Hand-over after Tuesday's visit: quadcopter in a ball-shaped cage, for drone soccer

The customer is a small training company that teaches flying in sports halls. It wants about 40 a year, for its own classes and a few clubs. Beginners fly them, behind a net, in dry halls, and hit things all day.

What they need:
- At most 300 mm across in any direction, over everything, to suit their carrying boxes. Ready to fly under 650 g.
- It stands upright on a flat floor and takes off from there.
- Knocks at 3 m/s against walls, floor, goal posts and other balls, after which it flies on. Count on 250 N flat on the top of the ball, and fifty times its own weight on everything inside.
- When the cage does break, an instructor puts it right within ten minutes with hand tools.
- Full lift at least 2.5 times its weight, or the pupils can't dodge.
- A three-minute set on one charge, played hard. They own chargers for 14.8 V packs with XT60 plugs, and want to change a pack within a minute without tools.
- A pilot's camera that can be set by hand at least 20 degrees up and down, and stays there. Their radios work at 2.4 GHz and their goggles at 5.8 GHz, 25 mW at most.
- Lights in the team's colour, red or blue, seen from every side.
- If the radio link drops, the rotors stop.

Our side: a small workshop with mills, a lathe, a router, a sheet laser and press brake, filament and resin printers, and an electronics bench. Outside suppliers do moulding, casting, powder printing, tube bending, rubber, circuit boards and coating. Flight electronics can come from the model trade.

**Design reasoning**

**What a hall full of beginners does to it**

The parts add up to about 575 g, and I size the thrust on that. At 3 m/s that is ½ × 0.575 × 3² = 2.6 J to absorb, over and over. Fifty times its weight makes 70 N of a 142 g pack, and 100 N of the 0.2 kg core of boards, motors and frame. The cage must give, and the blades must not touch it.

**Four propellers in a 300 mm ball**

I take 76 mm propellers on motors 110 mm apart. The tips run 77.8 + 38 = 115.8 mm from the axis. With 13 mm for the cage to flex and 6 mm of strut, the ball is 270 mm.

Propellers of 102 mm with the same gaps need 332 mm. Propellers of 51 mm fit easily, but ideal hover power goes with the inverse of diameter, so they take half as much again, and flight time is already short.

A cage that turns freely on gimbal rings would soften glancing knocks. Two rings 8 mm wide with 3 mm gaps add 22 mm a side, which makes 314 mm. The cage is therefore fixed to the airframe.

**A cage that breaks in small pieces**

A one-piece ball can't take in the airframe, and one cracked strut scraps it. Two halves lose half a ball each time. I divide a truncated icosahedron into twelve like modules, each a pentagon with five half legs, so one spare fits everywhere. One pentagon faces the floor.

The struts are 6.5 × 6 mm with 2.4 mm edges. Ninety of 53.6 mm at 34 mm² weigh about 166 g in PA12. The modules are printed solid from nylon powder, nearly as strong across the layers as along them. At 480 a year a mould tool isn't justified.

**Seams that outlast the struts**

A plain strut yields at 29 mm³ × 48 MPa = 1.4 N m. A half-lap in nylon, 3 mm deep, would bear a quarter of that. So the legs butt, and a 7075-T6 link lies in a slot on their inside, held by one M2 set screw across each leg. Against an inward knock it bears 1.52 × 4.5² / 6 = 5.1 mm³ × 500 MPa = 2.6 N m. Each leg is 0.8 mm deeper round its screw, to make up for hole and slot. The links are laser-cut, and tumbled so that no edge cuts the nylon.

**Holding the core without touching the blades**

A flat ring, 244 mm across, carries the motors on spokes and sits just below the equator, level with five horizontal struts. Four printed collars grip the side and rear ones. The ring is screwed down on their ledges, so thrust and landings both find a seat. A lug on the ring reaches to 0.2 mm from each strut, so a side knock goes mainly through strut and ring edge and spares the collar's jaw. The collar's back stands 2.7 mm proud and meets the wall first. In front the camera mount cradles the fifth strut, and arms on the two front clamps stop the ring turning.

Ring, frame, top plate and tray are bare FR4, drilled and routed. Carbon plate would be stiffer, but it conducts and would screen the aerials. The core's 100 N puts 25 N on each motor pad. If the radial spoke took it alone, 25 N × 36 mm / 4.8 mm³ = 190 MPa, against about 345 across the sheet. A 1.6 mm board would see 425 MPa, so the ring is 2.4 mm. The frame is 3.2 mm: 25 N × 52 mm / 17 mm³ = 76 MPa in a 10 mm arm.

**Lift and the three-minute set**

The lift target asks 2.5 × 0.575 × 9.81 / 4 = 3.5 N a rotor. The bought 1507 motor with a three-blade 3030 propeller gives 3.8 N. That takes 71 W ideally. At half that efficiency it is 142 W, or 0.032 N m at 42,000 rpm. At 3600 rpm/V the motor makes 2.65 mN m an ampere, so 15 A gives 0.04 N m. It drives directly, on two 2 × 5 × 2.5 bearings.

Four motors draw 60 A. The speed controller has 35 A a channel, and the 1300 mAh, 95C pack can give 123 A. A hover takes about 13.9 A, so 80% of the pack lasts 1.04 / 13.9 × 60 = 4.5 minutes. Hard play at about 20.3 A leaves 1.04 / 20.3 × 60 = 3.1. A pack of 1100 mAh is some 22 g lighter, but even at 19 A it would leave only 0.88 / 19 × 60 = 2.8.

**The pack at the bottom**

Hung under the frame, the pack would add 70 N to the collars' 100. I put it on a tray clipped to the bottom pentagon, on 10 mm of foam, where it also keeps the ball upright. Printed feet under the tray clear the floor by 0.5 mm at rest and take the pack's weight in a hard landing. The pack goes in through a hexagon, about 87 mm across flats, under a hook-and-loop strap.

**Seeing and being seen**

The camera hangs between two nylon cheeks on two screws with wave washers, whose friction holds the tilt. The mount's foot stops it at 22.6° down and 29° up. A PETG hoop under the ring carries 54 LEDs. It bears little but itself, so filament printing will do. A small driver board makes 5 V for the strip: 0.7 A in red or blue, and 2 A in white, which is its limit.

**Leads that can't be crossed**

Three wires run along the top of each arm, under a tie or the receiver's tape. Two 14 AWG leads go over the tail to a tie on a low strut, then to an XT60 socket on a printed holder, so tugs on the plug don't reach the boards. No two sockets on the flight controller have the same number of ways. The camera's lead passes down through the frame's nose, away from the blades.

**Putting it together, and getting back in**

The airframe is built on the bench: frame, ring and motors on common screws, then boards, top plate, camera, hoop and clamps, with propellers last. The tray goes into the bottom module, and four lower modules follow. Collars snap on, and the airframe comes down about 1 mm aft to pass the legs' swells, is centred and screwed. The front module and upper six close the ball. Each comes down along its own axis on links already in its neighbours, so five screws free it again. To lift out the airframe, those seven come off, the ring is unscrewed from its collars, the power lead's tie is cut and its socket unscrewed.

**Check against the brief**

- Size, 300 mm: met, about 273 mm over a collar.
- Mass, 650 g: to be weighed. I expect 575 g and some 15 g of wire, so 590 g.
- Stands upright: met, on the four tray clips, whose hooks wrap the bottom struts.
- 250 N on top: to be tested. I expect 320 to 440 N for a moment in a flat hit, with 36 to 41 MPa in the struts against 48. That leaves out fatigue, so the test must repeat the hit; deeper struts are the remedy.
- Fifty times its weight inside: to be tested. Spokes and arms hold by the sums above, but those leave out the ring's band, the collars and the tray's clips.
- Walls, floor and other balls at 3 m/s: to be tested. A wall square on a seam may leave a slight set at the cross screw.
- Blades clear of the flexing cage: not shown. At 320 N a flat hit takes about 2 × 2.6 J / 320 N = 16 mm of give, against 13 mm at the tips. The share beside the blades must be worked out; if it is too much, the ball must grow within its 300 mm.
- Posts at 3 m/s: missed. A post on one node or seam is elastic only to about 1.6 m/s; above that a module bends and is changed. Heavier struts alone can't cure it: the energy they spring back from goes with their mass, and (3 / 1.6)² × 166 g = 580 g of them breaks the 650 g. Will the buyer pad the posts, which a knock at 3 m/s must then prove, or accept a new module after such a hit?
- Repair in ten minutes: to be tested. Modules that carry collars, tray or socket take longer.
- Lift: to be tested. In free air and on a fresh pack the rotors give 15.2 N / 5.6 N = 2.7; arms, spokes and cage take some of that, and so does a falling charge. With the wire it is 15.2 / 5.8 = 2.6, and a loss of 5% misses the target, which then calls for stronger motors or propellers.
- Three-minute set: to be tested, played hard. The sum gives 3.1 minutes, and 4.5 in a hover, but it leaves out the wire, and some 15 g of that uses up the 0.1 minute, which is also less than the doubt in weight and current. A 1500 mAh pack, some 22 g heavier, would give about 1.2 / 22.3 × 60 = 3.2 minutes, but cuts the lift to 15.2 / 6.0 = 2.5, so pack and motors must be chosen together. I draw the pack at 70 × 36 × 29 mm; the fit of the bought one on the tray is to be tested too.
- 14.8 V and XT60: met. Pack change within a minute: to be tested.
- Camera tilt: met, 22.6° and 29°; its hold in a knock is to be tested.
- Radio bands and power: met, 2.4 GHz receiver and 5.8 GHz, 25 mW transmitter.
- Lights from every side: to be tested, since struts and clamps shade some LEDs.
- Rotors stop when the link drops: to be tested on every ball.
- 40 a year: suits printing and routing; not costed.

Two hazards stay open. There is no main fuse or low-voltage cut-off, since either would drop the ball; pulling the plug is the only hard isolation. A shorted lead could start a fire, as on other multirotors, which fly without a main fuse too. The leads need a tough sleeve over tail and strut, which isn't in the model yet. At 3.5 V a cell the flight controller warns the pilot to land. And the openings keep out walls, not fingers. The flight controller and the transmitter are therefore set so that the rotors start only from an arming switch on the transmitter, with the throttle closed, and stop by themselves after five seconds at closed throttle. This is tried on every ball. It doesn't guard a hand from turning blades: can the buyer keep everyone outside the net until they stop?

The model below has no cure for a post struck at 3 m/s, and its release waits for the buyer's answers on posts and net, for the leads' sleeve, and for proof that the blades clear the cage.

design.py (build123d, millimetres) builds the pieces and their assembly, and ends with product, the parts list, where each made piece names the folder of its shop programs. Its other words: bodies: what moves as one, the first standing still; joins: how the copies of a body hold; joints: a tree, each at 0 in the pose drawn; holds_by: the pair that keeps a setting, or hand, or load; stops: copies that meet at the end of a range; cables: drawn only; order: each copy with the way it comes from, and how far; show: about six seconds of the product at work; yearly: how many are made in a year; spec: the ratings, loads, sizes and flows of such a product; drives: what moves each axis; balances: it walks, flies, swims or balances. Part 1 of 2:

FILE: design.py
"""Caged ball quadcopter for drone soccer. X points forward, Y to the aircraft's left, Z up."""
import functools
import math

from build123d import *


def sin(angle):
    return math.sin(math.radians(angle))


def cos(angle):
    return math.cos(math.radians(angle))


def tan(angle):
    return math.tan(math.radians(angle))


# Holes and fits
M2_CLEAR, NUT_H = 2.2, 1.6
TAPPING_D, TAPPING_CLEAR, TAPPING_PILOT = 2.2, 2.4, 1.7
SET_D, SET_CLEAR, SET_PILOT = 2, 2.1, 1.7  # M2 set screws, which form their own thread in nylon
SEAT_PLAY = 0.1  # between a printed saddle and its strut
PRINT_PLAY = 0.2
LEAD_IN = 0.5
PLUG_GRIP = 0.04  # by which a plug is tight in its socket

# Cage: a truncated icosahedron of twelve like modules, each a pentagon with five half legs
CAGE_D, CENTRE_Z = 270, 131
STRUT_W, STRUT_H, STRUT_EDGE, NODE_BLEND = 6.5, 6, 2.4, 3.5
SEAM_CHAMFER = 0.3
LINK_L, LINK_H, LINK_T, LINK_PITCH, LINK_CORNER, LINK_ROOF = 28, 4.5, 1.52, 21, 0.8, 1.4
SWELL_H, SWELL_EDGE, SWELL_PROUD = 4, 0.8, 0.8
SWELL_ROWS = ((5, 1, -0.5), (9.5, 0.1, SWELL_PROUD), (12.5, 0.1, SWELL_PROUD), (21, 1, -0.5))  # from the seam, depth under the flanks, height over the inner face
CAGE_SCREW_L = 6
CAGE_R = (CAGE_D - STRUT_H) / 2
LINK_DROP = LINK_ROOF + (LINK_H - STRUT_H) / 2  # of a link's middle under the strut's
MODULE_TILT = math.degrees(math.atan(2))  # between the axes of two modules
HEXAGON_TILT = math.degrees(math.atan(3 - math.sqrt(5)))  # from a module's axis to a hexagon's
STRUT_ARC = 2 * math.degrees(math.asin(2 / math.sqrt(58 + 18 * math.sqrt(5))))
SEAM_TILT = MODULE_TILT / 2
NODE_TILT = SEAM_TILT - STRUT_ARC / 2
SIDE_TILT = math.degrees(math.atan(tan(NODE_TILT) * cos(36)))
LEVEL_DIP = MODULE_TILT + SIDE_TILT - 90  # latitude of the five level struts

# Guard ring
RING_D, RING_BAND, RING_T, RING_Z = 244, 8, 2.4, 104.6
SPOKE_W, SPOKE_SLANT, RING_PAD_D, RING_FILLET = 5, 70, 18, 2.5
LUG_R, LUG_CORNER, LUG_SCREW_R = 126.6, 1, 120.2  # the lugs reach into the collars, up to the struts
COLLAR_L, COLLAR_T, COLLAR_ALONG = 11, 1.8, 11
COLLAR_BACK, COLLAR_BARB, LEDGE_T, LEDGE_PAST = 2.7, 0.5, 5.5, 2.5
RING_R, RING_MID, RING_TOP = RING_D / 2, (RING_D - RING_BAND) / 2, RING_Z + RING_T
FITTING_PITCH = 10  # between the two screws of each fitting on the ring

# Frame and top plate
MOTOR_PITCH, ARM_ANGLES = 110, (45, 135, 225, 315)
ARM_W, FRAME_T, FRAME_FILLET, WAIST_FILLET = 10, 3.2, 3, 7
PAD_W, PAD_CORNER, PAD_SHIFT = 22, 7, 1
BODY_L, BODY_W, BULGE_D, BULGE_OUT, BODY_HOLE = 36, 44, 16, 3, 16
NOSE_X, NOSE_W = 56, 30
NOSE_WINDOW, NOSE_WINDOW_X = (22, 13), 33
LOOM_HOLE, LOOM_HOLE_X = 6, 50.5  # passes the camera's plug
TAIL_W, TAIL_END_W, TAIL_STEPS = 16, 9, (-28, -36, -42)
PLATE_T, PLATE_CORNER, PLATE_HOLE, PLATE_HOLES_X = 1.2, 3, 4, (-35, -2)
STANDOFF_D, STANDOFF_L, STANDOFF_THREAD = 4.5, 22, 7
STANDOFF_ROWS, STANDOFF_Y = (22, 52), 11
TAIL_POST_X = -55
STANDOFFS = [(x, side * STANDOFF_Y) for x in STANDOFF_ROWS for side in (1, -1)] + [(TAIL_POST_X, 0)]
MOTOR_R = MOTOR_PITCH / math.sqrt(2)
DECK_Z = RING_TOP + FRAME_T
PLATE_Z = DECK_Z + STANDOFF_L

# Motor 1507: four M2 on a 12 circle, M5 propeller stud
MOTOR_PCD, MOTOR_RELIEF = 12, 6
BELL_D, BELL_FOOT, BELL_RIM, BELL_TOP, STUD_D, STUD_L = 19, 3.6, 13, 15.5, 5, 12
BASE_T, BASE_LUG_D, TUBE_D, TUBE_TOP = 3, 5, 6.6, 12
STATOR_D, STATOR_H, STATOR_Z, TEETH, TOOTH_W = 15.2, 7, 4.8, 9, 1.5
MAGNETS, MAGNET_T, YOKE_T = 12, 1, 0.7
SHAFT_D, BEARING_D, BEARING_W, BEARING_Z = 2, 5, 2.5, (1.6, 9.5)
CLIP_GROOVE, CLIP_T = 1.5, 0.4

# Propeller 3030: radius, chord, sweep of the chord's middle, its height over the hub's middle
PROP_D, PROP_PITCH, BLADES, HUB_D, HUB_H, ROOT_ANGLE = 76, 76, 3, 10, 5.5, 30
BLADE_ROWS = [(3.5, 6, 0, 0), (8, 8.5, 0.3, 0), (14, 11.5, 0.8, 0), (20, 13, 0.9, 0), (27, 12, 0.3, -0.3), (33, 8.5, -1, -0.8), (36, 5, -2.2, -1.2), (PROP_D / 2 - 0.2, 1.5, -3.2, -1.5)]
ROTOR_RPM, ROTOR_THRUST = 42000, 3.8  # at full throttle and 15 A; newtons
ROTORS = [("front left", 45, 1), ("rear left", 88, -1), ("rear right", -28, 1), ("front right", -7, -1)]  # name, angle of a blade, sense (1: anticlockwise from above)

# Fittings on the ring; their origin is the middle of the band's top face, X outward
CLAMP_L, CLAMP_T, CLAMP_WALL, CLAMP_SKIRT, CLAMP_EDGE = 22, 2.5, 2.3, 5, 2
SADDLE_L, SADDLE_W, SADDLE_ALONG = 9, 2, -14
SADDLE_T, SADDLE_LIP = 4.5, 2  # its depth, and how much of that lies beside the strut, whose rounded edge leaves it play
SADDLE_ARM_ROWS = ((-4, 1.6, 3.6, -2), (9.5, 3.6, 6.2, -1.2), (14.5, 4, 4.5, -3.5))  # along the ring, thickness, height, level of the middle
HOOP_R, HOOP_FLAT_X, HOOP_FLAT_R, HOOP_BLEND = 116, 107, 200, 40
HOOP_T, HOOP_H, HOOP_LUG_L, HOOP_LUG_W, HOOP_LUG_H = 1.6, 7.5, 18, 7.2, 6
HOOP_Z = RING_Z - HOOP_LUG_H - HOOP_H
HOOP_PILOT, HOOP_PILOT_DEPTH = 1.9, 5.1
STRIP_W, STRIP_T, LEDS, LED_PITCH, LED_W, LED_H = 5, 0.4, 54, 12.5, 3.5, 1
BRACKET_W, BRACKET_WALL, BRACKET_LAP, BRACKET_SHELF, BRACKET_RIB = 20, 2.8, 2.5, 1.4, 1.6
TAIL_LUG_L, TAIL_LUG_W, TAIL_SCREW_X = 16, 6, 110
PIVOT_X, PIVOT_Z, CHEEK_R, CHEEK_T, CHEEK_BLEND = -12, 14, 9, 3.5, 8
MOUNT_FLOOR, MOUNT_CHIN, MOUNT_NOSE, MOUNT_HEEL, RECESS_D, RECESS_DEPTH = 6, 4, 10.5, 6, 5.6, 1.5
WAVE_WASHER_D, WAVE_WASHER_T, WAVE_WASHER_FREE, WAVE_WASHER_GAP = 5, 0.2, 0.6, 0.5
CAMERA_W, CAMERA_BACK, CAMERA_FRONT, LENS_D, LENS_X, CAMERA_THREAD = 14, 7, 4, 9, 10, 4  # nano camera

# Battery tray
TRAY_W, TRAY_T, TRAY_Z, TRAY_EDGE, TRAY_NOSE_X, TRAY_CORNER = 30, 1.6, 7, 3.4, 33, 2
CLIP_L, CLIP_COLLAR, CLIP_TAB, CLIP_MOUTH, CLIP_REACH, CLIP_ALONG = 7, 1.4, 2.5, 5.7, 8.5, 10
FOOT_H, FOOT_BACK = 6.5, 3
CLIP_BEARINGS = (36, 180)  # of the bottom struts that carry the left clips
CUSHION_L, CUSHION_W, CUSHION_T = 44, 28, 10
BATTERY_L, BATTERY_W, BATTERY_H = 70, 36, 29  # 4S 1300 mAh
BALANCE_PLUG, BALANCE_X = (7.7, 14.8, 4.2), -18  # JST XH, five ways
STRAP_W, STRAP_T = 10, 1.5
TRAY_STRUT_R = CAGE_R * sin(SIDE_TILT)
BATTERY_Z = TRAY_Z + TRAY_T + CUSHION_T

# Board stack, 20 x 20
STACK_PITCH, PCB_T, GROMMET_HOLE, GROMMET_D, GROMMET_FLANGE = 20, 1.6, 3, 4.6, 1.5
SPACER_D, STACK_SPACER_L = 4, 5
ESC_L, ESC_W, PHASE_PITCH, PHASE_PAD_Y, POWER_PAD_X, POWER_Y = 30, 29, 3.7, 16.8, -20, 6.8
FC_W, USB_W, USB_H, USB_L = 28, 8.9, 3.2, 7.3
JST_H, JST_L, JST_GRIP, JST_OUT = 2.9, 4.3, 3.1, 1.8  # JST SH, 1 mm pitch
CAP_D, CAP_L, CAP_X = 10, 16, -23
VTX_L, VTX_W, VTX_H, VTX_AERIAL_L = 20, 18, 3, 36
RX_L, RX_W, RX_H, RX_R = 16, 10, 3, 52
AERIAL_D, AERIAL_STUB, AERIAL_BEND, AERIAL_TURN, AERIAL_L = 1, 2, 6, 125, 17
DRIVER_L, DRIVER_W, DRIVER_T, DRIVER_CORNER, DRIVER_X, DRIVER_SPACER_L = 23, 26, 1, 1.5, 37, 3
DRIVER_HOLES, DRIVER_IN_X, DRIVER_OUT_X = ((-6.8, -9.5), (8.8, 9.5)), -4, 4  # turned round, the board meets the standoffs
XT60_W, XT60_H, XT60_L, XT60_PITCH, XT60_GRIP, XT60_CUP = 15.5, 8.2, 16, 7.2, 8, 4
XT60_EARS, XT60_EAR_T, XT60_SCREWS = 27, 2.5, 20.5  # XT60E panel socket
HOLDER_L, HOLDER_WALL, HOLDER_POST, HOLDER_SCREW_L = 18, 1.7, 5, 10
RELIEF_L, RELIEF_BACK = 12, 12  # room for the leg's swell, and its middle from the seam
XT60_ALONG, XT60_DROP, XT60_TILT = 1, 11, 15  # the socket's middle, from the holder's screw
GROMMET_H = PCB_T + 2 * GROMMET_FLANGE
ESC_Z = DECK_Z + NUT_H + GROMMET_FLANGE
FC_Z = ESC_Z + GROMMET_H + STACK_SPACER_L
DRIVER_Z = DECK_Z + DRIVER_SPACER_L
STACK = [(x * STACK_PITCH / 2, y * STACK_PITCH / 2) for x in (1, -1) for y in (1, -1)]

# Wires and ties
PHASE_D, PHASE_GAP, POWER_D, SIGNAL_D, SIGNAL_GAP = 1.3, 1.4, 3.4, 0.8, 0.9
TIE_W, TIE_T, TIE_HEAD, TIE_PLAY, TAPE_T = 2.5, 0.9, (4.5, 4.2, 3.2), 0.02, 0.4
ARM_TIE_R, CAP_TIE_X, SPOKE_TIE_AT, LEAD_TIE_AT, LEAD_BEND = 49, -31, 40, 5, 12

BASED = (Align.CENTER, Align.CENTER, Align.MIN)
HUNG = (Align.CENTER, Align.CENTER, Align.MAX)


# ---------------------------------------------------------------- places

def module_place(bearing, tilt, spin):
    return Pos(0, 0, CENTRE_Z) * Rot(0, 0, bearing) * Rot(0, tilt, 0) * Rot(0, 0, spin)


# The bottom module, the five lower ones from the front round to the left, the five upper ones, the top
MODULES = [module_place(0, 180, 180), *(module_place(72 * k, 180 - MODULE_TILT, 0) for k in range(5)),
           *(module_place(36 + 72 * k, MODULE_TILT, 180) for k in range(5)), module_place(36, 0, 0)]


def side_place(module, side, along=0):
    """On the centre line of a pentagon's side: Y along the strut, Z out of the ball."""
    return module * Rot(0, 0, 36 + 72 * side) * Rot(0, SIDE_TILT, 0) * Rot(-math.degrees(along / CAGE_R), 0, 0) * Pos(0, 0, CAGE_R)


def leg_place(module, leg, back=0):
    """On the centre line of a leg, so far back from its seam: X along it toward the seam, Z out of the ball."""
    return module * Rot(0, 0, 72 * leg) * Rot(0, SEAM_TILT - math.degrees(back / CAGE_R), 0) * Pos(0, 0, CAGE_R)


def cross_screw_place(module, leg):
    """In the middle of a leg, on the screw that passes through it and its link: Z along the screw."""
    return leg_place(module, leg, LINK_PITCH / 2) * Pos(0, 0, -LINK_DROP) * Rot(-90, 0, 0)


def seams():
    """The thirty seams: the two legs that meet there, each as the numbers of its module and of the leg."""
    middles = {(number, leg): leg_place(module, leg).position for number, module in enumerate(MODULES, 1) for leg in range(5)}
    return [(first, second) for second in middles for first in middles if first < second and (middles[first] - middles[second]).length < 1]


def ring_seat(angle):
    return Rot(0, 0, angle) * Pos(RING_MID, 0, RING_TOP)


def collar_seat(module, side):
    """The ring's seat that faces a collar on that module's level strut."""
    x, y = plan(side_place(module, 2, side * COLLAR_ALONG))
    return ring_seat(math.degrees(math.atan2(y, x)))


def fitting_screws(angle, z=0):
    return [ring_seat(angle) * Pos(0, side * FITTING_PITCH / 2, z) for side in (1, -1)]


def motor_seat(angle):
    """On the frame's top face: X outward along the arm."""
    return Rot(0, 0, angle) * Pos(MOTOR_R, 0, DECK_Z)


def clip_seats(side):
    """On the tray's underside at the screws of the left (1) or right (-1) clips: X toward the strut."""
    return [Rot(0, 0, side * bearing) * Pos(TRAY_STRUT_R - CLIP_REACH, -side * CLIP_ALONG, TRAY_Z) for bearing in CLIP_BEARINGS]


def socket_seat(bearing, reach, under=False):
    """The middle of a signal socket's mouth on a board's edge: X out of the mouth."""
    return Rot(0, 0, bearing) * Pos(reach, 0, -JST_H / 2 if under else PCB_T + JST_H / 2) * Rot(180 * under, 0, 0)


def plan(place):
    return place.position.X, place.position.Y


SEAMS = seams()
MOTOR_HOLES = [(MOTOR_PCD / 2 * cos(a), MOTOR_PCD / 2 * sin(a)) for a in ARM_ANGLES]
CLIP_SEATS = clip_seats(1) + clip_seats(-1)
CAMERA_SEAT = ring_seat(0) * Pos(PIVOT_X, 0, PIVOT_Z)
LEAD_SEAT = side_place(MODULES[3], 0, LEAD_TIE_AT)
LEAD_DROP = (STRUT_H + POWER_D) / 2 + 0.4
COLLAR_SEATS = [collar_seat(module, side) for module, side in zip(MODULES[2:6], (1, -1, 1, -1))]
COLLAR_SCREW = Pos(LUG_SCREW_R - RING_MID, 0, 0)
HOLDER_LEG = (4, 0)  # the rear left module's lowest leg
HOLDER_SEAT = leg_place(MODULES[HOLDER_LEG[0] - 1], HOLDER_LEG[1], LINK_PITCH / 2)
XT60_IN_HOLDER = Pos(XT60_ALONG, 0, -XT60_DROP) * Rot(0, XT60_TILT, 0)
XT60_SEAT = HOLDER_SEAT * XT60_IN_HOLDER
ESC_SOCKET = socket_seat(0, ESC_L / 2)
# No two of the flight controller's sockets have the same number of ways, so that no lead fits another's supply
FC_SOCKETS = {"harness": (8, socket_seat(0, FC_W / 2, True)), "receiver": (4, socket_seat(-90, FC_W / 2, True)), "video": (5, socket_seat(180, FC_W / 2)),
              "camera": (3, socket_seat(0, FC_W / 2)), "lights": (6, socket_seat(90, FC_W / 2, True))}


# ---------------------------------------------------------------- shared shapes

def opening(sides, half_angle, turn):
    """The pyramid that clears one opening of the cage; its sides stand parallel to the struts' middle planes."""
    top, depth = CAGE_R + 2 * STRUT_H, 7 * STRUT_H
    with BuildPart() as pyramid:
        with BuildSketch(Plane((0, 0, top), x_dir=(1, 0, 0), z_dir=(0, 0, -1))):
            RegularPolygon(top * tan(half_angle) - STRUT_W / 2 / cos(half_angle), sides, major_radius=False, rotation=turn)
        extrude(amount=depth, taper=half_angle)
        fillet([edge for edge in pyramid.edges() if abs((edge @ 0).Z - (edge @ 1).Z) > 1], NODE_BLEND)
    return pyramid.part


def strut_section(grow):
    with BuildSketch(Plane.XZ) as section:
        RectangleRounded(STRUT_W + 2 * grow, STRUT_H + 2 * grow, STRUT_EDGE + grow)
    return section.sketch


def along_strut(section, length):
    """A section on the XZ plane, carried along a strut's arc to both sides of side_place."""
    axis, arc = Axis((0, 0, -CAGE_R), (1, 0, 0)), math.degrees(length / CAGE_R)
    with BuildPart() as run:
        revolve(section.rotate(axis, -arc / 2), axis, arc)
    return run.part


def along_ring(section, length):
    """A section on the XZ plane, carried along the guard ring to both sides of ring_seat."""
    axis, arc = Axis((-RING_MID, 0, 0), (0, 0, 1)), math.degrees(length / RING_MID)
    with BuildPart() as run:
        revolve(section.rotate(axis, -arc / 2), axis, arc)
    return run.part


def corners(face, inward):
    """The inward or outward corners of a flat outline."""
    found = []
    for vertex in face.vertices():
        ways = [edge % 0 if (edge @ 0 - Vector(vertex)).length < 1e-4 else -(edge % 1) for edge in face.edges()
                if not edge.is_closed and min((edge @ end - Vector(vertex)).length for end in (0, 1)) < 1e-4]
        if len(ways) == 2 and (between := ways[0] + ways[1]).length > 0.02 and face.is_inside(Vector(vertex) + between.normalized() * 0.05) != inward:
            found.append(vertex)
    return found


def hoop_outline(grow):
    """The hoop's outer face seen from above: round at the sides, flatter fore and aft."""
    with BuildSketch() as outline:
        Circle(HOOP_R + grow)
        for side in (1, -1):
            with Locations(Pos(side * (HOOP_FLAT_X - HOOP_FLAT_R), 0) * Rot(0, 0, 90 + 90 * side)):
                Circle(HOOP_FLAT_R + grow, mode=Mode.INTERSECT)
        fillet([vertex for vertex in outline.vertices() if abs(vertex.Y) > 1], HOOP_BLEND + grow)
    return outline.sketch


def belt(circles, grow):
    """What a band drawn tight round the circles (x, y, radius) encloses."""
    touched = [max(circles, key=lambda c: c[0] * cos(a + 0.5) + c[1] * sin(a + 0.5) + c[2]) for a in range(360)]
    touched = [c for c, before in zip(touched, touched[-1:] + touched) if c != before]
    pairs = list(zip(touched, touched[1:] + touched[:1]))
    normals = [math.degrees(math.atan2(b[1] - a[1], b[0] - a[0]) - math.acos((a[2] - b[2]) / math.dist(a[:2], b[:2]))) for a, b in pairs]

    def rim(c, angle):
        return c[0] + (c[2] + grow) * cos(angle), c[1] + (c[2] + grow) * sin(angle)

    with BuildSketch() as inside:
        with BuildLine():
            for (a, b), normal, after in zip(pairs, normals, normals[1:] + normals[:1]):
                Line(rim(a, normal), rim(b, normal))
                ThreePointArc(rim(b, normal), rim(b, normal + (after - normal) % 360 / 2), rim(b, after))
        make_face()
    return inside.sketch


def box_corners(width, height, radius=0, centre=(0, 0), turn=0):
    """The four corner circles of a rectangle, for belt."""
    spots = [(x * (width / 2 - radius), y * (height / 2 - radius)) for x in (1, -1) for y in (1, -1)]
    return [(centre[0] + x * cos(turn) - y * sin(turn), centre[1] + x * sin(turn) + y * cos(turn), radius) for x, y in spots]


def band(circles, width, thickness, lock=None, facing=(0, 1, 0)):
    """A tie, strap or tape round the circles, on the XY plane; its lock sits on the straight run that lies furthest that way."""
    inside = belt(circles, TIE_PLAY)
    with BuildPart() as loop:
        extrude(belt(circles, TIE_PLAY + thickness), width / 2, both=True)
        if lock:
            run = max(inside.edges().filter_by(GeomType.LINE), key=lambda edge: edge.center().dot(Vector(facing)) + edge.length / 4)
            with Locations(Plane(run.center(), x_dir=run % 0, z_dir=(run % 0).cross(Vector(0, 0, 1)) * math.copysign(1, (run % 0).cross(Vector(0, 0, 1)).dot(Vector(facing))))):
                Box(*lock, align=BASED)
        extrude(inside, width + 2, both=True, mode=Mode.SUBTRACT)
    return loop.part


# ---------------------------------------------------------------- cage

def link_slot():
    """The slot for half a link, in a leg_place: open toward the ball's middle, with a lead-in and a round end."""
    half, roof, mouth = (LINK_T + PRINT_PLAY) / 2, STRUT_H / 2 - LINK_ROOF, -STRUT_H / 2 - SWELL_PROUD
    flank = [(half, roof), (half, mouth + LEAD_IN), (half + SEAM_CHAMFER, mouth - SEAM_CHAMFER)]
    with BuildSketch(Plane.XZ) as section:
        Polygon(*flank, *[(-x, z) for x, z in reversed(flank)], align=None)
    with BuildSketch(Plane.XZ) as end:
        Polygon(*flank, (0, flank[-1][1]), (0, roof), align=None)
    with BuildPart() as cap:
        revolve(end.sketch, Axis.Z, 180)
    with BuildPart() as slot:
        add(along_strut(section.sketch, LINK_L))
        with Locations(Pos(0, 0, -CAGE_R) * Rot(-math.degrees(LINK_L / 2 / CAGE_R), 0, 0) * Pos(0, 0, CAGE_R)):
            add(cap.part)
    return Rot(0, 0, 90) * slot.part


def leg_swell():
    """Fills out and deepens the inside of the first leg round its screw, which makes up for the hole and the slot."""
    with BuildPart() as swell:
        for back, under, proud in SWELL_ROWS:
            with BuildSketch(Plane(leg_place(Location(), 0, back) * Plane.YZ.location)):
                with Locations((0, -STRUT_H / 2 - proud)):
                    RectangleRounded(STRUT_W - 2 * under, SWELL_H, SWELL_EDGE, align=(Align.CENTER, Align.MIN))
        loft(ruled=True)
    return swell.part


@functools.cache
def make_cage_module():
    """Its legs butt on its neighbours'. With five screws out, any module lifts off along its own axis."""
    with BuildPart() as module:
        with BuildSketch(Plane.XZ):
            Circle(CAGE_R + STRUT_H / 2)
            Circle(CAGE_R - STRUT_H / 2, mode=Mode.SUBTRACT)
            Polygon((0, 0), (CAGE_D * tan(SEAM_TILT + 3), CAGE_D), (CAGE_D * tan(SIDE_TILT - 6), CAGE_D), align=None, mode=Mode.INTERSECT)
        revolve(axis=Axis.Z)
        add(opening(5, SIDE_TILT, 0), mode=Mode.SUBTRACT)
        with Locations(*[Rot(0, 0, 36 + 72 * k) * Rot(0, HEXAGON_TILT, 0) for k in range(5)]):
            add(opening(6, HEXAGON_TILT - SIDE_TILT, 30), mode=Mode.SUBTRACT)
        flanks = [face for face in module.faces() if face.geom_type not in (GeomType.SPHERE, GeomType.CONE)]
        skin = [edge for face in module.faces().filter_by(GeomType.SPHERE) for edge in face.edges()]
        fillet([edge for face in flanks for edge in face.edges() if edge in skin], STRUT_EDGE)

        # Butt faces of the legs
        legs = [leg_place(Location(), k) for k in range(5)]
        with Locations(*legs):
            Box(2 * STRUT_W, 2 * STRUT_W, 2 * STRUT_H, align=(Align.MIN, Align.CENTER, Align.CENTER), mode=Mode.SUBTRACT)
        ends = [face for face in module.faces().filter_by(GeomType.PLANE) if min((face.center() - leg.position).length for leg in legs) < 1]
        chamfer([edge for face in ends for edge in face.edges()], SEAM_CHAMFER)

        # On its inside each leg takes half a link, which bears on the slot's roof and on one cross screw
        with PolarLocations(0, 5):
            add(leg_swell())
        with Locations(*legs):
            add(link_slot(), mode=Mode.SUBTRACT)
        with Locations(*[cross_screw_place(Location(), k) * Pos(0, 0, STRUT_W / 2) for k in range(5)]):
            CounterSinkHole(SET_PILOT / 2, SET_CLEAR / 2, STRUT_W + 1, 90)
    return module.part


@functools.cache
def make_cage_link():
    """Carries a seam's bending: 2.6 N m before it yields, where the plain strut bears 1.4. Y points out of the ball"""
    radius, half_arc = CAGE_R - LINK_DROP, math.degrees(LINK_L / 2 / CAGE_R)
    with BuildPart() as link:
        with BuildSketch() as outline:
            with Locations((0, -CAGE_R)):
                Circle(radius + LINK_H / 2)
                Circle(radius - LINK_H / 2, mode=Mode.SUBTRACT)
                Polygon((0, 0), (CAGE_D * tan(half_arc), CAGE_D), (-CAGE_D * tan(half_arc), CAGE_D), align=None, mode=Mode.INTERSECT)
            fillet(outline.vertices(), LINK_CORNER)
        extrude(amount=LINK_T)
        with Locations(*[Pos(0, -CAGE_R) * Rot(0, 0, side * math.degrees(LINK_PITCH / 2 / CAGE_R)) * Pos(0, radius) for side in (1, -1)]):
            Hole(SET_CLEAR / 2)
    return link.part


# ---------------------------------------------------------------- routed plates
# Bare glass-epoxy sheet, drilled and routed as a circuit board is

@functools.cache
def make_guard_ring():
    slant_length = math.sqrt(RING_MID ** 2 - (MOTOR_R * sin(SPOKE_SLANT)) ** 2) - MOTOR_R * cos(SPOKE_SLANT)
    with BuildPart() as ring:
        with BuildSketch() as outline:
            Circle(RING_R)
            with Locations(*[seat * Pos(0, 0, -RING_TOP) for seat in COLLAR_SEATS]):
                Rectangle(2 * RING_BAND, COLLAR_L, align=(Align.MIN, Align.CENTER))
            Circle(LUG_R, mode=Mode.INTERSECT)
            fillet(corners(outline.face(), False), LUG_CORNER)
            Circle(RING_R - RING_BAND, mode=Mode.SUBTRACT)
            with PolarLocations(MOTOR_R, 4, ARM_ANGLES[0]):
                Circle(RING_PAD_D / 2)
                Rectangle(RING_MID - MOTOR_R, SPOKE_W, align=(Align.MIN, Align.CENTER))
                Rectangle(slant_length, SPOKE_W, rotation=SPOKE_SLANT, align=(Align.MIN, Align.CENTER))
            fillet(corners(outline.face(), True), RING_FILLET)
        extrude(amount=RING_T)
        with PolarLocations(MOTOR_R, 4, ARM_ANGLES[0]):
            Hole(MOTOR_RELIEF / 2)
            with Locations(*MOTOR_HOLES):
                Hole(M2_CLEAR / 2)
        with Locations(*[plan(screw) for angle in (0, 180, *ARM_ANGLES) for screw in fitting_screws(angle)], *[plan(seat * COLLAR_SCREW) for seat in COLLAR_SEATS]):
            Hole(TAPPING_CLEAR / 2)
    return ring.part


@functools.cache
def make_frame():
    with BuildPart() as frame:
        with BuildSketch() as outline:
            Rectangle(BODY_L, BODY_W)
            with Locations(*[(0, side * (BODY_W / 2 + BULGE_OUT - BULGE_D / 2)) for side in (1, -1)]):
                Circle(BULGE_D / 2)
            with PolarLocations(0, 4, ARM_ANGLES[0]):
                Rectangle(MOTOR_R, ARM_W, align=(Align.MIN, Align.CENTER))
            with PolarLocations(MOTOR_R + PAD_SHIFT, 4, ARM_ANGLES[0], rotate=False):
                RectangleRounded(PAD_W, PAD_W, PAD_CORNER)
            RectangleRounded(NOSE_X, NOSE_W, PLATE_CORNER, align=(Align.MIN, Align.CENTER))
            tail = [(x, width / 2) for x, width in zip((1 - BODY_L / 2, *TAIL_STEPS, TAIL_POST_X), (NOSE_W, TAIL_W, TAIL_W, TAIL_END_W, TAIL_END_W))]
            Polygon(*tail, *[(x, -y) for x, y in reversed(tail)], align=None)
            with Locations((TAIL_POST_X, 0)):
                Circle(TAIL_END_W / 2)
            fillet([v for v in corners(outline.face(), True) if abs(abs(v.Y) - BODY_W / 2) < 0.01], WAIST_FILLET)
            fillet(corners(outline.face(), True), FRAME_FILLET)
            fillet(corners(outline.face(), False), FRAME_FILLET)
            with Locations((NOSE_WINDOW_X, 0)):
                RectangleRounded(*NOSE_WINDOW, FRAME_FILLET, mode=Mode.SUBTRACT)  # saves weight under the LED driver
        extrude(amount=FRAME_T)
        with PolarLocations(MOTOR_R, 4, ARM_ANGLES[0]):
            Hole(MOTOR_RELIEF / 2)
            with Locations(*MOTOR_HOLES):
                Hole(M2_CLEAR / 2)
        with Locations(*STACK, *STANDOFFS, *[(DRIVER_X + x, y) for x, y in DRIVER_HOLES]):
            Hole(M2_CLEAR / 2)
        Hole(BODY_HOLE / 2)  # air for the speed controller
        with Locations((LOOM_HOLE_X, 0)):
            Hole(LOOM_HOLE / 2)  # keeps the camera's lead down, away from the propellers
    return frame.part


@functools.cache
def make_top_plate():
    rear = TAIL_POST_X - TAIL_END_W / 2
    with BuildPart() as plate:
        with BuildSketch():
            with Locations((rear, 0)):
                RectangleRounded(NOSE_X - rear, NOSE_W, PLATE_CORNER, align=(Align.MIN, Align.CENTER))
        extrude(amount=PLATE_T)
        with Locations(*STANDOFFS):
            Hole(M2_CLEAR / 2)
        with Locations(*[(x, 0) for x in PLATE_HOLES_X]):
            Hole(PLATE_HOLE / 2)
    return plate.part


@functools.cache
def make_battery_tray():
    edge = TRAY_STRUT_R - CLIP_REACH + TRAY_EDGE  # from the ball's axis to each edge that faces a strut
    with BuildPart() as tray:
        with BuildSketch() as outline:
            with Locations((-edge, 0)):
                Rectangle(edge + TRAY_NOSE_X, TRAY_W, align=(Align.MIN, Align.CENTER))
            with Locations(*[Rot(0, 0, side * CLIP_BEARINGS[0]) * Pos(edge, 0) for side in (1, -1)]):
                Rectangle(TRAY_W, TRAY_W, align=(Align.MIN, Align.CENTER), mode=Mode.SUBTRACT)
            fillet(outline.vertices(), TRAY_CORNER)
        extrude(amount=TRAY_T)
        with Locations(*map(plan, CLIP_SEATS)):
            Hole(TAPPING_CLEAR / 2)
    return tray.part


@functools.cache
def make_battery_pad():
    with BuildPart() as pad:
        with BuildSketch():
            RectangleRounded(CUSHION_L, CUSHION_W, TRAY_CORNER)
        extrude(amount=CUSHION_T)
    return pad.part


@functools.cache
def make_led_driver():
    with BuildPart() as board:
        with BuildSketch():
            RectangleRounded(DRIVER_L, DRIVER_W, DRIVER_CORNER)
        extrude(amount=DRIVER_T)
        with Locations(*DRIVER_HOLES):
            Hole(M2_CLEAR / 2)
    return board.part


# ---------------------------------------------------------------- printed fittings

@functools.cache
def make_ring_collar():
    """Grips a level strut above, below and outside. A light snap keeps it there until the ring is screwed down on its ledge.
    The ring's lug then shuts its mouth, so that a knock on its back passes through the strut to the lug, and spares jaw and screw."""
    level = COLLAR_SEATS[0].inverse() * side_place(MODULES[2], 2, COLLAR_ALONG)
    x, z = level.position.X, level.position.Z
    screw_x, tip = COLLAR_SCREW.position.X, LUG_R + PRINT_PLAY + LEAD_IN - RING_MID
    top, foot = z + STRUT_W / 2 + SEAT_PLAY, -RING_T - LEDGE_T
    with BuildSketch(Plane.XZ) as section:
        with Locations(Pos(x, z) * Rot(0, 0, LEVEL_DIP) * Pos(-STRUT_H / 2 - COLLAR_T, STRUT_W / 2 + COLLAR_T)):
            RectangleRounded(STRUT_H + COLLAR_T + COLLAR_BACK, STRUT_W + COLLAR_T + COLLAR_BACK, STRUT_EDGE + COLLAR_BACK, align=(Align.MIN, Align.MAX))
        Polygon((screw_x - LEDGE_PAST, -RING_T), (screw_x - LEDGE_PAST, foot), (screw_x + LEDGE_PAST, foot), (x + 1, -RING_T - COLLAR_T + SEAT_PLAY),
                (x, top + COLLAR_T - SEAT_PLAY), (tip, top + COLLAR_T - SEAT_PLAY - LEAD_IN), (tip, -RING_T), align=None)
        with Locations(Pos(x, z) * Rot(0, 0, LEVEL_DIP)):
            RectangleRounded(STRUT_H + 2 * SEAT_PLAY, STRUT_W + 2 * SEAT_PLAY, STRUT_EDGE + SEAT_PLAY, mode=Mode.SUBTRACT)
        Polygon((screw_x, -RING_T), (x, -RING_T), (x, top - COLLAR_BARB), (tip + LEAD_IN, top - COLLAR_BARB), (tip, top - COLLAR_BARB / 2), (tip, top + COLLAR_BACK),
                (screw_x, top + COLLAR_BACK), align=None, mode=Mode.SUBTRACT)
    with BuildPart() as collar:
        add(along_ring(section.sketch, COLLAR_L))
        with Locations((screw_x, 0, -RING_T)):
            CounterSinkHole(TAPPING_PILOT / 2, TAPPING_CLEAR / 2, counter_sink_angle=90)
    return collar.part


@functools.cache
def make_rear_clamp():
    inside = RING_BAND / 2 + PRINT_PLAY
    outside = inside + CLAMP_WALL
    with BuildSketch(Plane.XZ) as section:
        Polygon((-inside, 0), (inside, 0), (inside, -CLAMP_SKIRT), (outside, -CLAMP_SKIRT), (outside, CLAMP_T), (-inside, CLAMP_T), align=None)
        fillet(section.vertices().group_by(Axis.Y)[-1], CLAMP_EDGE)
        chamfer(section.vertices().group_by(Axis.Y)[0], 0.5)
    with BuildPart() as clamp:
        add(along_ring(section.sketch, CLAMP_L))
        ends = clamp.faces().sort_by(Axis.Y)
        fillet([edge for face in (ends[0], ends[-1]) for edge in face.edges() if edge.center().Z > 0.1], 0.8)
        with GridLocations(0, FITTING_PITCH, 1, 2):
            Hole(TAPPING_CLEAR / 2)
    return clamp.part


@functools.cache
def make_left_front_clamp():
    """A rim clamp with an arm, whose saddle comes down on the flank of the nearest strut; the two saddles clock the airframe in the cage.
    Nothing lies behind the strut, so that a knock pushes it in past the saddle"""
    strut = ring_seat(ARM_ANGLES[0]).inverse() * side_place(MODULES[2], 3, SADDLE_ALONG)
    flank, lip, skirt = STRUT_W / 2, SADDLE_LIP - STRUT_H / 2, RING_R + LEAD_IN
    with BuildSketch(Plane.XZ) as saddle:
        with Locations((flank, lip)):
            RectangleRounded(SADDLE_W, SADDLE_T, LEAD_IN, align=(Align.MIN, Align.MAX))
    with BuildPart() as clamp:
        add(make_rear_clamp())
        for along, thick, high, level in SADDLE_ARM_ROWS:
            with BuildSketch(Plane(Pos(-RING_MID, 0, 0) * Rot(0, 0, math.degrees(along / RING_MID)) * Pos(skirt + thick / 2, 0, level) * Rot(-90, 0, 0))):
                RectangleRounded(thick, high, thick / 4)
        with BuildSketch(Plane(strut * Pos(flank + SADDLE_W / 2, 0, lip - SADDLE_T / 2) * Rot(0, -90, 0))):
            RectangleRounded(SADDLE_T - 1.2, SADDLE_L - 0.6, 0.8)
        loft(ruled=True)
        with Locations(strut):
            add(along_strut(saddle.sketch, SADDLE_L))
    return clamp.part


@functools.cache
def make_right_front_clamp():
    with BuildPart() as clamp:
        add(mirror(make_left_front_clamp(), Plane.XZ, mode=Mode.PRIVATE))
    return clamp.part


@functools.cache
def make_led_hoop():
    """The band that carries the LED strip; the clamps' screws draw its four lugs up against the ring, and the tail bracket's hold a fifth."""
    with BuildSketch(Plane.XZ) as lug:
        with Locations((HOOP_R - HOOP_T - RING_MID, HOOP_H)):
            Rectangle(HOOP_LUG_W, HOOP_LUG_H, align=Align.MIN)
        chamfer(lug.vertices().group_by(Axis.X)[-1], 0.5)
    with BuildPart() as hoop:
        extrude(hoop_outline(0), HOOP_H)
        with BuildSketch():
            with Locations((HOOP_T - HOOP_FLAT_X, 0)):
                RectangleRounded(TAIL_LUG_W + HOOP_T, TAIL_LUG_L, HOOP_T / 2, align=(Align.MAX, Align.CENTER))
        extrude(amount=HOOP_H)
        with Locations(*[(-TAIL_SCREW_X, side * FITTING_PITCH / 2, HOOP_H) for side in (1, -1)]):
            CounterSinkHole(HOOP_PILOT / 2, TAPPING_CLEAR / 2, HOOP_H - 1.5, 90)
        extrude(hoop_outline(-HOOP_T), HOOP_H, mode=Mode.SUBTRACT)
        with PolarLocations(RING_MID, 4, ARM_ANGLES[0]):
            add(along_ring(lug.sketch, HOOP_LUG_L))
            with Locations(*[(0, side * FITTING_PITCH / 2, HOOP_H + HOOP_LUG_H) for side in (1, -1)]):
                CounterSinkHole(HOOP_PILOT / 2, TAPPING_CLEAR / 2, HOOP_PILOT_DEPTH, 90)
    return hoop.part


@functools.cache
def make_tail_bracket():
    """Hangs under the ring and holds the hoop between the strip's two ends, by two screws in a shelf between its ribs."""
    hoop_x, seat, foot = HOOP_FLAT_X - RING_MID, HOOP_Z + HOOP_H - RING_TOP, HOOP_Z - RING_TOP - BRACKET_LAP
    inner, lip = hoop_x - HOOP_T - BRACKET_WALL, hoop_x - HOOP_T - 2 * PRINT_PLAY
    with BuildPart() as bracket:
        with BuildSketch(Plane.XZ) as profile:
            Polygon((RING_BAND / 2, -RING_T), (hoop_x + 1, -RING_T), (inner, seat + 1), (inner, foot), (lip - LEAD_IN, foot), (lip, foot + LEAD_IN), (lip, seat),
                    (RING_BAND / 2, seat), align=None)
            fillet([v for v in profile.vertices() if v.X > 0 or v.Y > seat + 0.5 or v.X < inner + 0.1], 1.2)
        extrude(amount=BRACKET_W / 2, both=True)
        with Locations((-RING_BAND / 2 - LEAD_IN, 0, -RING_T - BRACKET_SHELF)):
            Box(2 * RING_BAND, BRACKET_W - 2 * BRACKET_RIB, RING_T, align=(Align.MAX, Align.CENTER, Align.MIN), mode=Mode.SUBTRACT)
        with Locations(*[(TAIL_SCREW_X - RING_MID, side * FITTING_PITCH / 2) for side in (1, -1)]):
            Hole(TAPPING_CLEAR / 2)
        with Locations(*[(0, side * FITTING_PITCH / 2, -RING_T) for side in (1, -1)]):
            CounterSinkHole(TAPPING_PILOT / 2, TAPPING_CLEAR / 2, counter_sink_angle=90)
    return bracket.part


@functools.cache
def make_camera_mount():
    """Two cheeks on a foot that sits on the ring and cradles the front strut."""
    back, front, chin_x = PIVOT_X - CHEEK_R, PIVOT_X + CHEEK_R, RING_BAND / 2 + PRINT_PLAY
    width = CAMERA_W + 2 * CHEEK_T
    with BuildPart() as mount:
        with BuildSketch(Plane.XZ) as profile:
            with BuildLine():
                Polyline((back, PIVOT_Z), (back, MOUNT_HEEL + 1), (back + MOUNT_HEEL, 0), (chin_x, 0), (chin_x, -MOUNT_CHIN), (MOUNT_NOSE, -MOUNT_CHIN),
                         (MOUNT_NOSE, MOUNT_FLOOR), (front, MOUNT_FLOOR), (front, PIVOT_Z))
                CenterArc((PIVOT_X, PIVOT_Z), CHEEK_R, 0, 180)
            make_face()
            fillet([v for v in profile.vertices() if abs(v.X - front) + abs(v.Y - MOUNT_FLOOR) < 0.01], CHEEK_BLEND)
            fillet([v for v in profile.vertices() if v.X < PIVOT_X and v.Y < PIVOT_Z - 1], MOUNT_HEEL)
        extrude(amount=width / 2, both=True)
        chamfer([edge for face in mount.faces().filter_by(Axis.Y) for edge in face.edges()], LEAD_IN)
        with Locations((PIVOT_X, 0, MOUNT_FLOOR)):
            Box(4 * CHEEK_R + 2 * CHEEK_BLEND, CAMERA_W, 2 * PIVOT_Z, align=BASED, mode=Mode.SUBTRACT)
            Box(2 * CHEEK_R, CAMERA_W, 2 * PIVOT_Z, align=(Align.MAX, Align.CENTER, Align.CENTER), mode=Mode.SUBTRACT)  # the foot's rear edge stops the camera
        with BuildSketch(Plane.YZ.offset(PIVOT_X)):
            with Locations((0, PIVOT_Z + CHEEK_R)):
                Trapezoid(CAMERA_W + 4 * LEAD_IN, 4, 63, rotation=180, align=(Align.CENTER, Align.MIN))  # leads the camera in between the cheeks
        extrude(amount=CHEEK_R, both=True, mode=Mode.SUBTRACT)
        with Locations(ring_seat(0).inverse() * side_place(MODULES[1], 2)):
            add(along_strut(strut_section(SEAT_PLAY), 2 * width), mode=Mode.SUBTRACT)
        with Locations(*[Pos(PIVOT_X, side * width / 2, PIVOT_Z) * Rot(-90 * side, 0, 0) for side in (1, -1)]):
            CounterBoreHole(M2_CLEAR / 2, RECESS_D / 2, RECESS_DEPTH, CHEEK_T + 1)
        with Locations(*[Pos(0, side * FITTING_PITCH / 2) * Rot(180, 0, 0) for side in (1, -1)]):
            CounterSinkHole(TAPPING_PILOT / 2, TAPPING_CLEAR / 2, MOUNT_FLOOR - 0.8, 90)
    return mount.part


@functools.cache
def make_left_tray_clip():
    """A hook that snaps over a bottom strut from outside; one screw draws its tab, the tray and the foot together."""
    strut = clip_seats(1)[0].inverse() * side_place(MODULES[0], 4, CLIP_ALONG)
    middle, top, width = strut.position.Z, TRAY_T + CLIP_TAB, CLIP_L - 0.6
    with BuildPart() as clip:
        with Locations(strut):
            add(along_strut(strut_section(CLIP_COLLAR), CLIP_L))
        with Locations((CLIP_REACH, 0, middle)):
            Box(CLIP_REACH, 2 * CLIP_L, CLIP_MOUTH, align=(Align.MAX, Align.CENTER, Align.CENTER), mode=Mode.SUBTRACT)
        with BuildSketch(Plane.XZ) as tab:
            Polygon((0, TRAY_T), (TRAY_EDGE + PRINT_PLAY, TRAY_T), (CLIP_REACH - STRUT_EDGE, middle + CLIP_MOUTH / 2 + PRINT_PLAY), (CLIP_REACH + STRUT_W / 2, middle + STRUT_H / 2),
                    (CLIP_REACH, top), (0, top), align=None)
            fillet(tab.vertices().group_by(Axis.Y)[-1].sort_by(Axis.X)[-1], CLIP_L / 2)
        extrude(amount=width / 2, both=True)
        with Locations((0, 0, TRAY_T)):
            Cylinder(width / 2, CLIP_TAB, align=BASED)
        with Locations(strut):
            add(along_strut(strut_section(0), 2 * CLIP_L), mode=Mode.SUBTRACT)
        Hole(TAPPING_CLEAR / 2)
    return clip.part


@functools.cache
def make_right_tray_clip():
    with BuildPart() as clip:
        add(mirror(make_left_tray_clip(), Plane.XZ, mode=Mode.PRIVATE))
    return clip.part


@functools.cache
def make_tray_foot():
    """The clip's lower half. Its nose shuts the hook's mouth, and in a landing its sole takes the pack's weight straight to the floor"""
    strut, width = (clip_seats(1)[0].inverse() * side_place(MODULES[0], 4, CLIP_ALONG)).position, CLIP_L - 0.6
    with BuildPart() as foot:
        with BuildSketch() as sole:
            Rectangle(2 * FOOT_BACK, width)
            fillet(sole.vertices().group_by(Axis.X)[0], FOOT_BACK - LEAD_IN)
        extrude(amount=-FOOT_H)
        with BuildSketch(Plane.XZ):
            Rectangle(strut.X - STRUT_EDGE, CLIP_MOUTH / 2 - PRINT_PLAY - strut.Z, align=(Align.MIN, Align.MAX))
            with Locations(Pos(strut.X, strut.Z) * Rot(0, 0, SIDE_TILT)):
                RectangleRounded(STRUT_W + 2 * PRINT_PLAY, STRUT_H + 2 * PRINT_PLAY, STRUT_EDGE + PRINT_PLAY, mode=Mode.SUBTRACT)
        extrude(amount=width / 2, both=True)
        CounterSinkHole(TAPPING_PILOT / 2, TAPPING_CLEAR / 2, counter_sink_angle=90)
    return foot.part


@functools.cache
def make_socket_holder():
    """Straddles a low leg and shares its cross screw; the power socket's ears are screwed to its two posts."""
    half, face = STRUT_W / 2 + SEAT_PLAY, XT60_L / 2 - XT60_EAR_T
    rise, spread = XT60_H / 2, XT60_EARS / 2 - LEAD_IN
    with BuildSketch(Plane.XZ) as outside:
        with Locations((0, -STRUT_H / 2 - HOLDER_WALL)):
            RectangleRounded(2 * (half + HOLDER_WALL), STRUT_H + HOLDER_WALL - LINK_DROP, 0.8, align=(Align.CENTER, Align.MIN))
    with BuildSketch(Plane.XZ) as channel:
        flank = [(half, -STRUT_H / 2), (half, STRUT_H / 2 - LINK_DROP - LEAD_IN), (half + 2 * LEAD_IN, STRUT_H / 2 - LINK_DROP + LEAD_IN)]
        Polygon(*flank, *[(-x, z) for x, z in reversed(flank)], align=None)
    with BuildSketch(Plane.XZ) as relief:
        Rectangle(2 * half, STRUT_H / 2 + SWELL_PROUD + SEAT_PLAY, align=(Align.CENTER, Align.MAX))
    with BuildPart() as holder:
        with Locations(Rot(0, 0, 90)):
            add(along_strut(outside.sketch, HOLDER_L))
        with BuildSketch(Plane(XT60_IN_HOLDER * Plane.YZ.offset(face).location)) as posts:
            side = [(spread, -rise), (spread, rise), (half + HOLDER_WALL - PRINT_PLAY, XT60_DROP - 1)]
            Polygon(*side, *[(-x, y) for x, y in reversed(side)], align=None)
            fillet(posts.vertices().group_by(Axis.Y)[0], 2)
            Rectangle(XT60_W + PRINT_PLAY, XT60_H + PRINT_PLAY, mode=Mode.SUBTRACT)
        extrude(amount=-HOLDER_POST)
        with Locations(Rot(0, 0, 90)):
            add(along_strut(channel.sketch, 2 * HOLDER_L), mode=Mode.SUBTRACT)
        with Locations(HOLDER_SEAT.inverse() * leg_place(MODULES[HOLDER_LEG[0] - 1], HOLDER_LEG[1], RELIEF_BACK) * Rot(0, 0, 90)):
            add(along_strut(relief.sketch, RELIEF_L), mode=Mode.SUBTRACT)
        with Locations(*[XT60_IN_HOLDER * Pos(face, side * XT60_SCREWS / 2) * Rot(0, 90, 0) for side in (1, -1)]):
            CounterSinkHole(TAPPING_PILOT / 2, TAPPING_CLEAR / 2, HOLDER_POST + 1, 90)
        with Locations(Pos(0, half + HOLDER_WALL, -LINK_DROP) * Rot(-90, 0, 0)):
            CounterSinkHole(SET_PILOT / 2, SET_CLEAR / 2, counter_sink_angle=90)
    return holder.part


# ---------------------------------------------------------------- motor (bought; all its parts but the bearings share the origin of the mounting face)

def turned(*points):
    """A solid of revolution about Z from (radius, z) points."""
    with BuildPart() as solid:
        with BuildSketch(Plane.XZ):
            Polygon(*points, align=None)
        revolve(axis=Axis.Z)
    return solid.part


def make_motor_base():
    with BuildPart() as base:
        with BuildSketch() as cross:
            Circle(MOTOR_PCD / 2)
            with Locations(*MOTOR_HOLES):
                Circle(BASE_LUG_D / 2)
            fillet(corners(cross.face(), True), 1.5)
        extrude(amount=BASE_T)
        Cylinder(TUBE_D / 2, TUBE_TOP, align=BASED)
        lower, upper = BEARING_Z[0] + BEARING_W, BEARING_Z[1]
        add(turned((0, 0), (BEARING_D / 2, 0), (BEARING_D / 2, lower), (BEARING_D / 2 - 0.4, lower), (BEARING_D / 2 - 0.4, upper), (BEARING_D / 2, upper),
                   (BEARING_D / 2, TUBE_TOP), (0, TUBE_TOP)), mode=Mode.SUBTRACT)
        with Locations(*MOTOR_HOLES):
            Hole(1)
    return base.part

def make_motor_stator():
    with BuildPart() as stator:
        with BuildSketch(Plane.XY.offset(STATOR_Z)):
            Circle(STATOR_D / 2)
            Circle(STATOR_D / 2 - 0.7, mode=Mode.SUBTRACT)
            with PolarLocations(STATOR_D / 2, TEETH, 180 / TEETH):
                Rectangle(2, 1.2, mode=Mode.SUBTRACT)
            with PolarLocations(0, TEETH):
                Rectangle(STATOR_D / 2 - 0.4, TOOTH_W, align=(Align.MIN, Align.CENTER))
            Circle(TUBE_D / 2 + 1)
            Circle(TUBE_D / 2, mode=Mode.SUBTRACT)
        extrude(amount=STATOR_H)
    return stator.part


def make_motor_winding():
    root, coil_l, build = TUBE_D / 2 + 1.1, 2.2, 0.8
    with BuildPart() as winding:
        with BuildSketch(*[Plane(Rot(0, 0, 360 * k / TEETH) * Pos(root, 0, STATOR_Z + STATOR_H / 2) * Rot(0, 90, 0)) for k in range(TEETH)]):
            RectangleRounded(STATOR_H + 2 * build, TOOTH_W + 2 * build, 1)
            Rectangle(STATOR_H, TOOTH_W, mode=Mode.SUBTRACT)
        extrude(amount=coil_l)
        add(turned((root + 0.5, BELL_FOOT), (root + 1.5, BELL_FOOT), (root + 1.5, STATOR_Z - 0.4), (root + 0.5, STATOR_Z - 0.4)))
    return winding.part


def make_motor_bearing():
    """MR52ZZ, 2 x 5 x 2.5."""
    bore, rim = SHAFT_D / 2, BEARING_D / 2
    return turned((bore, 0), (bore + 0.4, 0), (bore + 0.4, 0.2), (rim - 0.4, 0.2), (rim - 0.4, 0), (rim, 0), (rim, BEARING_W), (rim - 0.4, BEARING_W),
                  (rim - 0.4, BEARING_W - 0.2), (bore + 0.4, BEARING_W - 0.2), (bore + 0.4, BEARING_W), (bore, BEARING_W))


def make_motor_bell():
    rim, seat, stud, end = BELL_D / 2, HUB_D / 2, STUD_D / 2, BELL_TOP + STUD_L
    with BuildPart() as bell:
        add(turned((SHAFT_D / 2, TUBE_TOP), (1.5, TUBE_TOP), (1.5, TUBE_TOP + 0.5), (stud + 0.5, BELL_RIM + 0.3), (rim - 2, BELL_RIM + 0.3), (rim - 1.7, BELL_RIM), (rim, BELL_RIM),
                   (rim, BELL_RIM + 1), (rim - 0.8, BELL_RIM + 1.8), (seat, BELL_TOP - 0.3), (seat, BELL_TOP), (stud, BELL_TOP), (stud, end - 0.5), (stud - 0.5, end), (0, end),
                   (0, BELL_TOP + 3), (SHAFT_D / 2, BELL_TOP + 3)))
        with BuildSketch(Plane.XY.offset(BELL_RIM)):
            with PolarLocations((rim + seat) / 2 - 0.5, 6):
                SlotOverall(4.8, 2.6, rotation=90)
        extrude(amount=BELL_TOP - BELL_RIM, mode=Mode.SUBTRACT)
    return bell.part


def make_motor_magnets():
    """The steel ring with its twelve magnets."""
    yoke = BELL_D / 2 - YOKE_T
    with BuildPart() as ring:
        with BuildSketch(Plane.XY.offset(STATOR_Z)):
            Circle(yoke)
            Circle(yoke - MAGNET_T, mode=Mode.SUBTRACT)
            with PolarLocations(yoke, MAGNETS):
                Rectangle(4 * MAGNET_T, 0.7, mode=Mode.SUBTRACT)
        extrude(amount=STATOR_H)
        add(turned((yoke, BELL_FOOT), (BELL_D / 2, BELL_FOOT), (BELL_D / 2, BELL_RIM), (yoke, BELL_RIM)))
    return ring.part


def make_motor_shaft():
    rim, groove, top = SHAFT_D / 2, CLIP_GROOVE / 2, BEARING_Z[0]
    return turned((0, 0.3), (rim, 0.3), (rim, top - CLIP_T - 0.05), (groove, top - CLIP_T - 0.05), (groove, top), (rim, top), (rim, BELL_TOP + 3), (0, BELL_TOP + 3))


def make_motor_clip():
    with BuildPart() as clip:
        with BuildSketch(Plane.XY.offset(BEARING_Z[0] - CLIP_T)):
            Circle(2)
            Circle(CLIP_GROOVE / 2, mode=Mode.SUBTRACT)
            Polygon((0, 0), (2.5, -2), (2.5, 2), align=None, mode=Mode.SUBTRACT)
        extrude(amount=CLIP_T)
    return clip.part


@functools.cache
def make_anticlockwise_propeller():
    with BuildPart() as blade:
        for radius, chord, sweep, rise in BLADE_ROWS:
            angle = min(ROOT_ANGLE, math.degrees(math.atan(PROP_PITCH / (math.tau * radius))))
            thick = max(0.4, 1.8 - 1.4 * radius / (PROP_D / 2)) * min(1, chord / 4)
            with BuildSketch(Plane(Pos(radius, sweep, HUB_H / 2 + rise) * Rot(angle, 0, 0) * Plane.YZ.location)):
                with BuildLine():
                    Spline((-chord / 2, 0), (-chord / 5, 0.6 * thick), (chord / 5, 0.85 * thick), (chord / 2, 0))
                    Spline((chord / 2, 0), (chord / 5, -0.2 * thick), (-chord / 5, -0.1 * thick), (-chord / 2, 0))
                make_face()
        loft()
    with BuildPart() as propeller:
        Cylinder(HUB_D / 2, HUB_H, rotation=(0, 0, 180 / BLADES), align=BASED)
        with PolarLocations(0, BLADES):
            add(blade.part)
        Hole(STUD_D / 2 + 0.02)
    return propeller.part


def make_clockwise_propeller():
    with BuildPart() as propeller:
        add(mirror(make_anticlockwise_propeller(), Plane.XZ, mode=Mode.PRIVATE))
    return propeller.part


# ---------------------------------------------------------------- electrics (bought)

def plug_tongue(pins, grip=0):
    """What enters a JST SH socket, with the rib that keys it."""
    with BuildPart() as tongue:
        Box(JST_GRIP, pins + 0.8 + grip, JST_H - 1.2 + grip, align=(Align.MAX, Align.CENTER, Align.CENTER))
        Box(JST_GRIP, 0.8, JST_H / 2 - 0.3, align=(Align.MAX, Align.CENTER, Align.MIN))
    return tongue.part


def signal_socket(pins):
    with BuildPart() as socket:
        Box(JST_L, pins + 2, JST_H, align=(Align.MAX, Align.CENTER, Align.CENTER))
        add(plug_tongue(pins), mode=Mode.SUBTRACT)
    return socket.part


def make_signal_plug(pins):
    with BuildPart() as plug:
        add(plug_tongue(pins, PLUG_GRIP))
        Box(JST_OUT, pins + 2, JST_H - 0.2, align=(Align.MIN, Align.CENTER, Align.CENTER))
    return plug.part


def make_speed_controller():
    with BuildPart() as board:
        with BuildSketch():
            RectangleRounded(ESC_L, ESC_W, 2)
            with GridLocations(PHASE_PITCH, 0, 6, 1):
                SlotOverall(2 * PHASE_PAD_Y, 2.6, rotation=90)
            with Locations(*[(POWER_PAD_X, side * (POWER_Y - 1.5)) for side in (1, -1)]):
                RectangleRounded(8, 7, 1, align=(Align.MIN, Align.CENTER))
        extrude(amount=PCB_T)
        with Locations((0, 0, PCB_T / 2)):
            with Locations((0, 7.8), (0, -7.8)):
                with GridLocations(4.2, 4.2, 3, 2):
                    Box(3.3, 3.3, PCB_T + 1.8)  # 24 power transistors
            with GridLocations(4.2, 0, 4, 1):
                Box(3, 3, PCB_T + 1.6)  # a controller and a gate driver for each motor
        with Locations(ESC_SOCKET):
            add(signal_socket(8))
        with Locations(*STACK):
            Hole(GROMMET_HOLE / 2)
    return board.part


def make_flight_controller():
    with BuildPart() as board:
        with BuildSketch():
            RectangleRounded(FC_W, FC_W, 2)
        extrude(amount=PCB_T)
        with Locations((0, 0, PCB_T)):
            Box(10, 10, 1.4, align=BASED)  # processor
            with Locations((-3, 9.5)):
                Box(3, 2.5, 0.9, align=BASED)  # six-axis inertial sensor
            with Locations((3, 9.5)):
                Box(4, 4, 2, align=BASED)  # coil of the 5 V regulator
        Box(9, 4.4, 1.1, align=HUNG)  # on-screen display
        for pins, seat in FC_SOCKETS.values():
            with Locations(seat):
                add(signal_socket(pins))
        with Locations(*STACK):
            Hole(GROMMET_HOLE / 2)
    return board.part


def make_usb_socket():
    """USB-C receptacle; its mouth faces -Y."""
    with BuildPart() as socket:
        with BuildSketch(Plane.XZ):
            SlotOverall(USB_W, USB_H)
        extrude(amount=-USB_L)
        with BuildSketch(Plane.XZ):
            SlotOverall(USB_W - 0.6, USB_H - 0.6)
            Rectangle(6.7, 0.7, mode=Mode.SUBTRACT)
        extrude(amount=1 - USB_L, mode=Mode.SUBTRACT)
    return socket.part


def make_grommet():
    rim, neck, shoulder = GROMMET_D / 2, GROMMET_HOLE / 2, GROMMET_FLANGE + PCB_T
    return turned((1, 0), (rim, 0), (rim, GROMMET_FLANGE), (neck, GROMMET_FLANGE), (neck, shoulder), (rim, shoulder), (rim - 0.3, GROMMET_H), (1, GROMMET_H))


def make_spacer(length):
    return turned((M2_CLEAR / 2, 0), (SPACER_D / 2, 0), (SPACER_D / 2, length), (M2_CLEAR / 2, length))


def make_capacitor():
    """Lies along -X on the tail; its two leads reach forward onto the battery pads."""
    lead_z = ESC_Z + PCB_T + 0.3 - DECK_Z - CAP_D / 2
    with BuildPart() as capacitor:
        Cylinder(CAP_D / 2, CAP_L, rotation=(0, -90, 0), align=BASED)
        fillet(capacitor.edges().filter_by(GeomType.CIRCLE), 0.8)
        with Locations((0, 2.5, lead_z), (0, -2.5, lead_z)):
            Cylinder(0.3, POWER_PAD_X - CAP_X + 4, rotation=(0, 90, 0), align=BASED)
    return capacitor.part


def make_video_transmitter():
    with BuildPart() as unit:
        Box(VTX_L, VTX_W, VTX_H - 1.2, align=HUNG)
        fillet(unit.edges().filter_by(Axis.Z), 1.5)
        Box(VTX_L - 6, VTX_W - 4, VTX_H, align=HUNG)
        with Locations((-VTX_L / 2, -VTX_W / 3, -AERIAL_D)):
            Cylinder(AERIAL_D / 2, VTX_AERIAL_L, rotation=(0, -90, 0), align=BASED)
    return unit.part


def make_receiver_aerial():
    """Leaves the receiver's outer end, and bends back clear of the propeller."""
    with BuildPart() as aerial:
        with BuildLine() as path:
            Line((0, 0), (AERIAL_STUB, 0))
            bend = JernArc((AERIAL_STUB, 0), (1, 0), AERIAL_BEND, -AERIAL_TURN)
            PolarLine(bend @ 1, AERIAL_L, -AERIAL_TURN)
        with BuildSketch(Plane.YZ):
            Circle(AERIAL_D / 2)
        sweep(path=path.wire())
    return aerial.part


def make_receiver():
    with BuildPart() as unit:
        Box(RX_L, RX_W, RX_H, align=HUNG)
        fillet(unit.edges().filter_by(Axis.X), 1)
    return unit.part
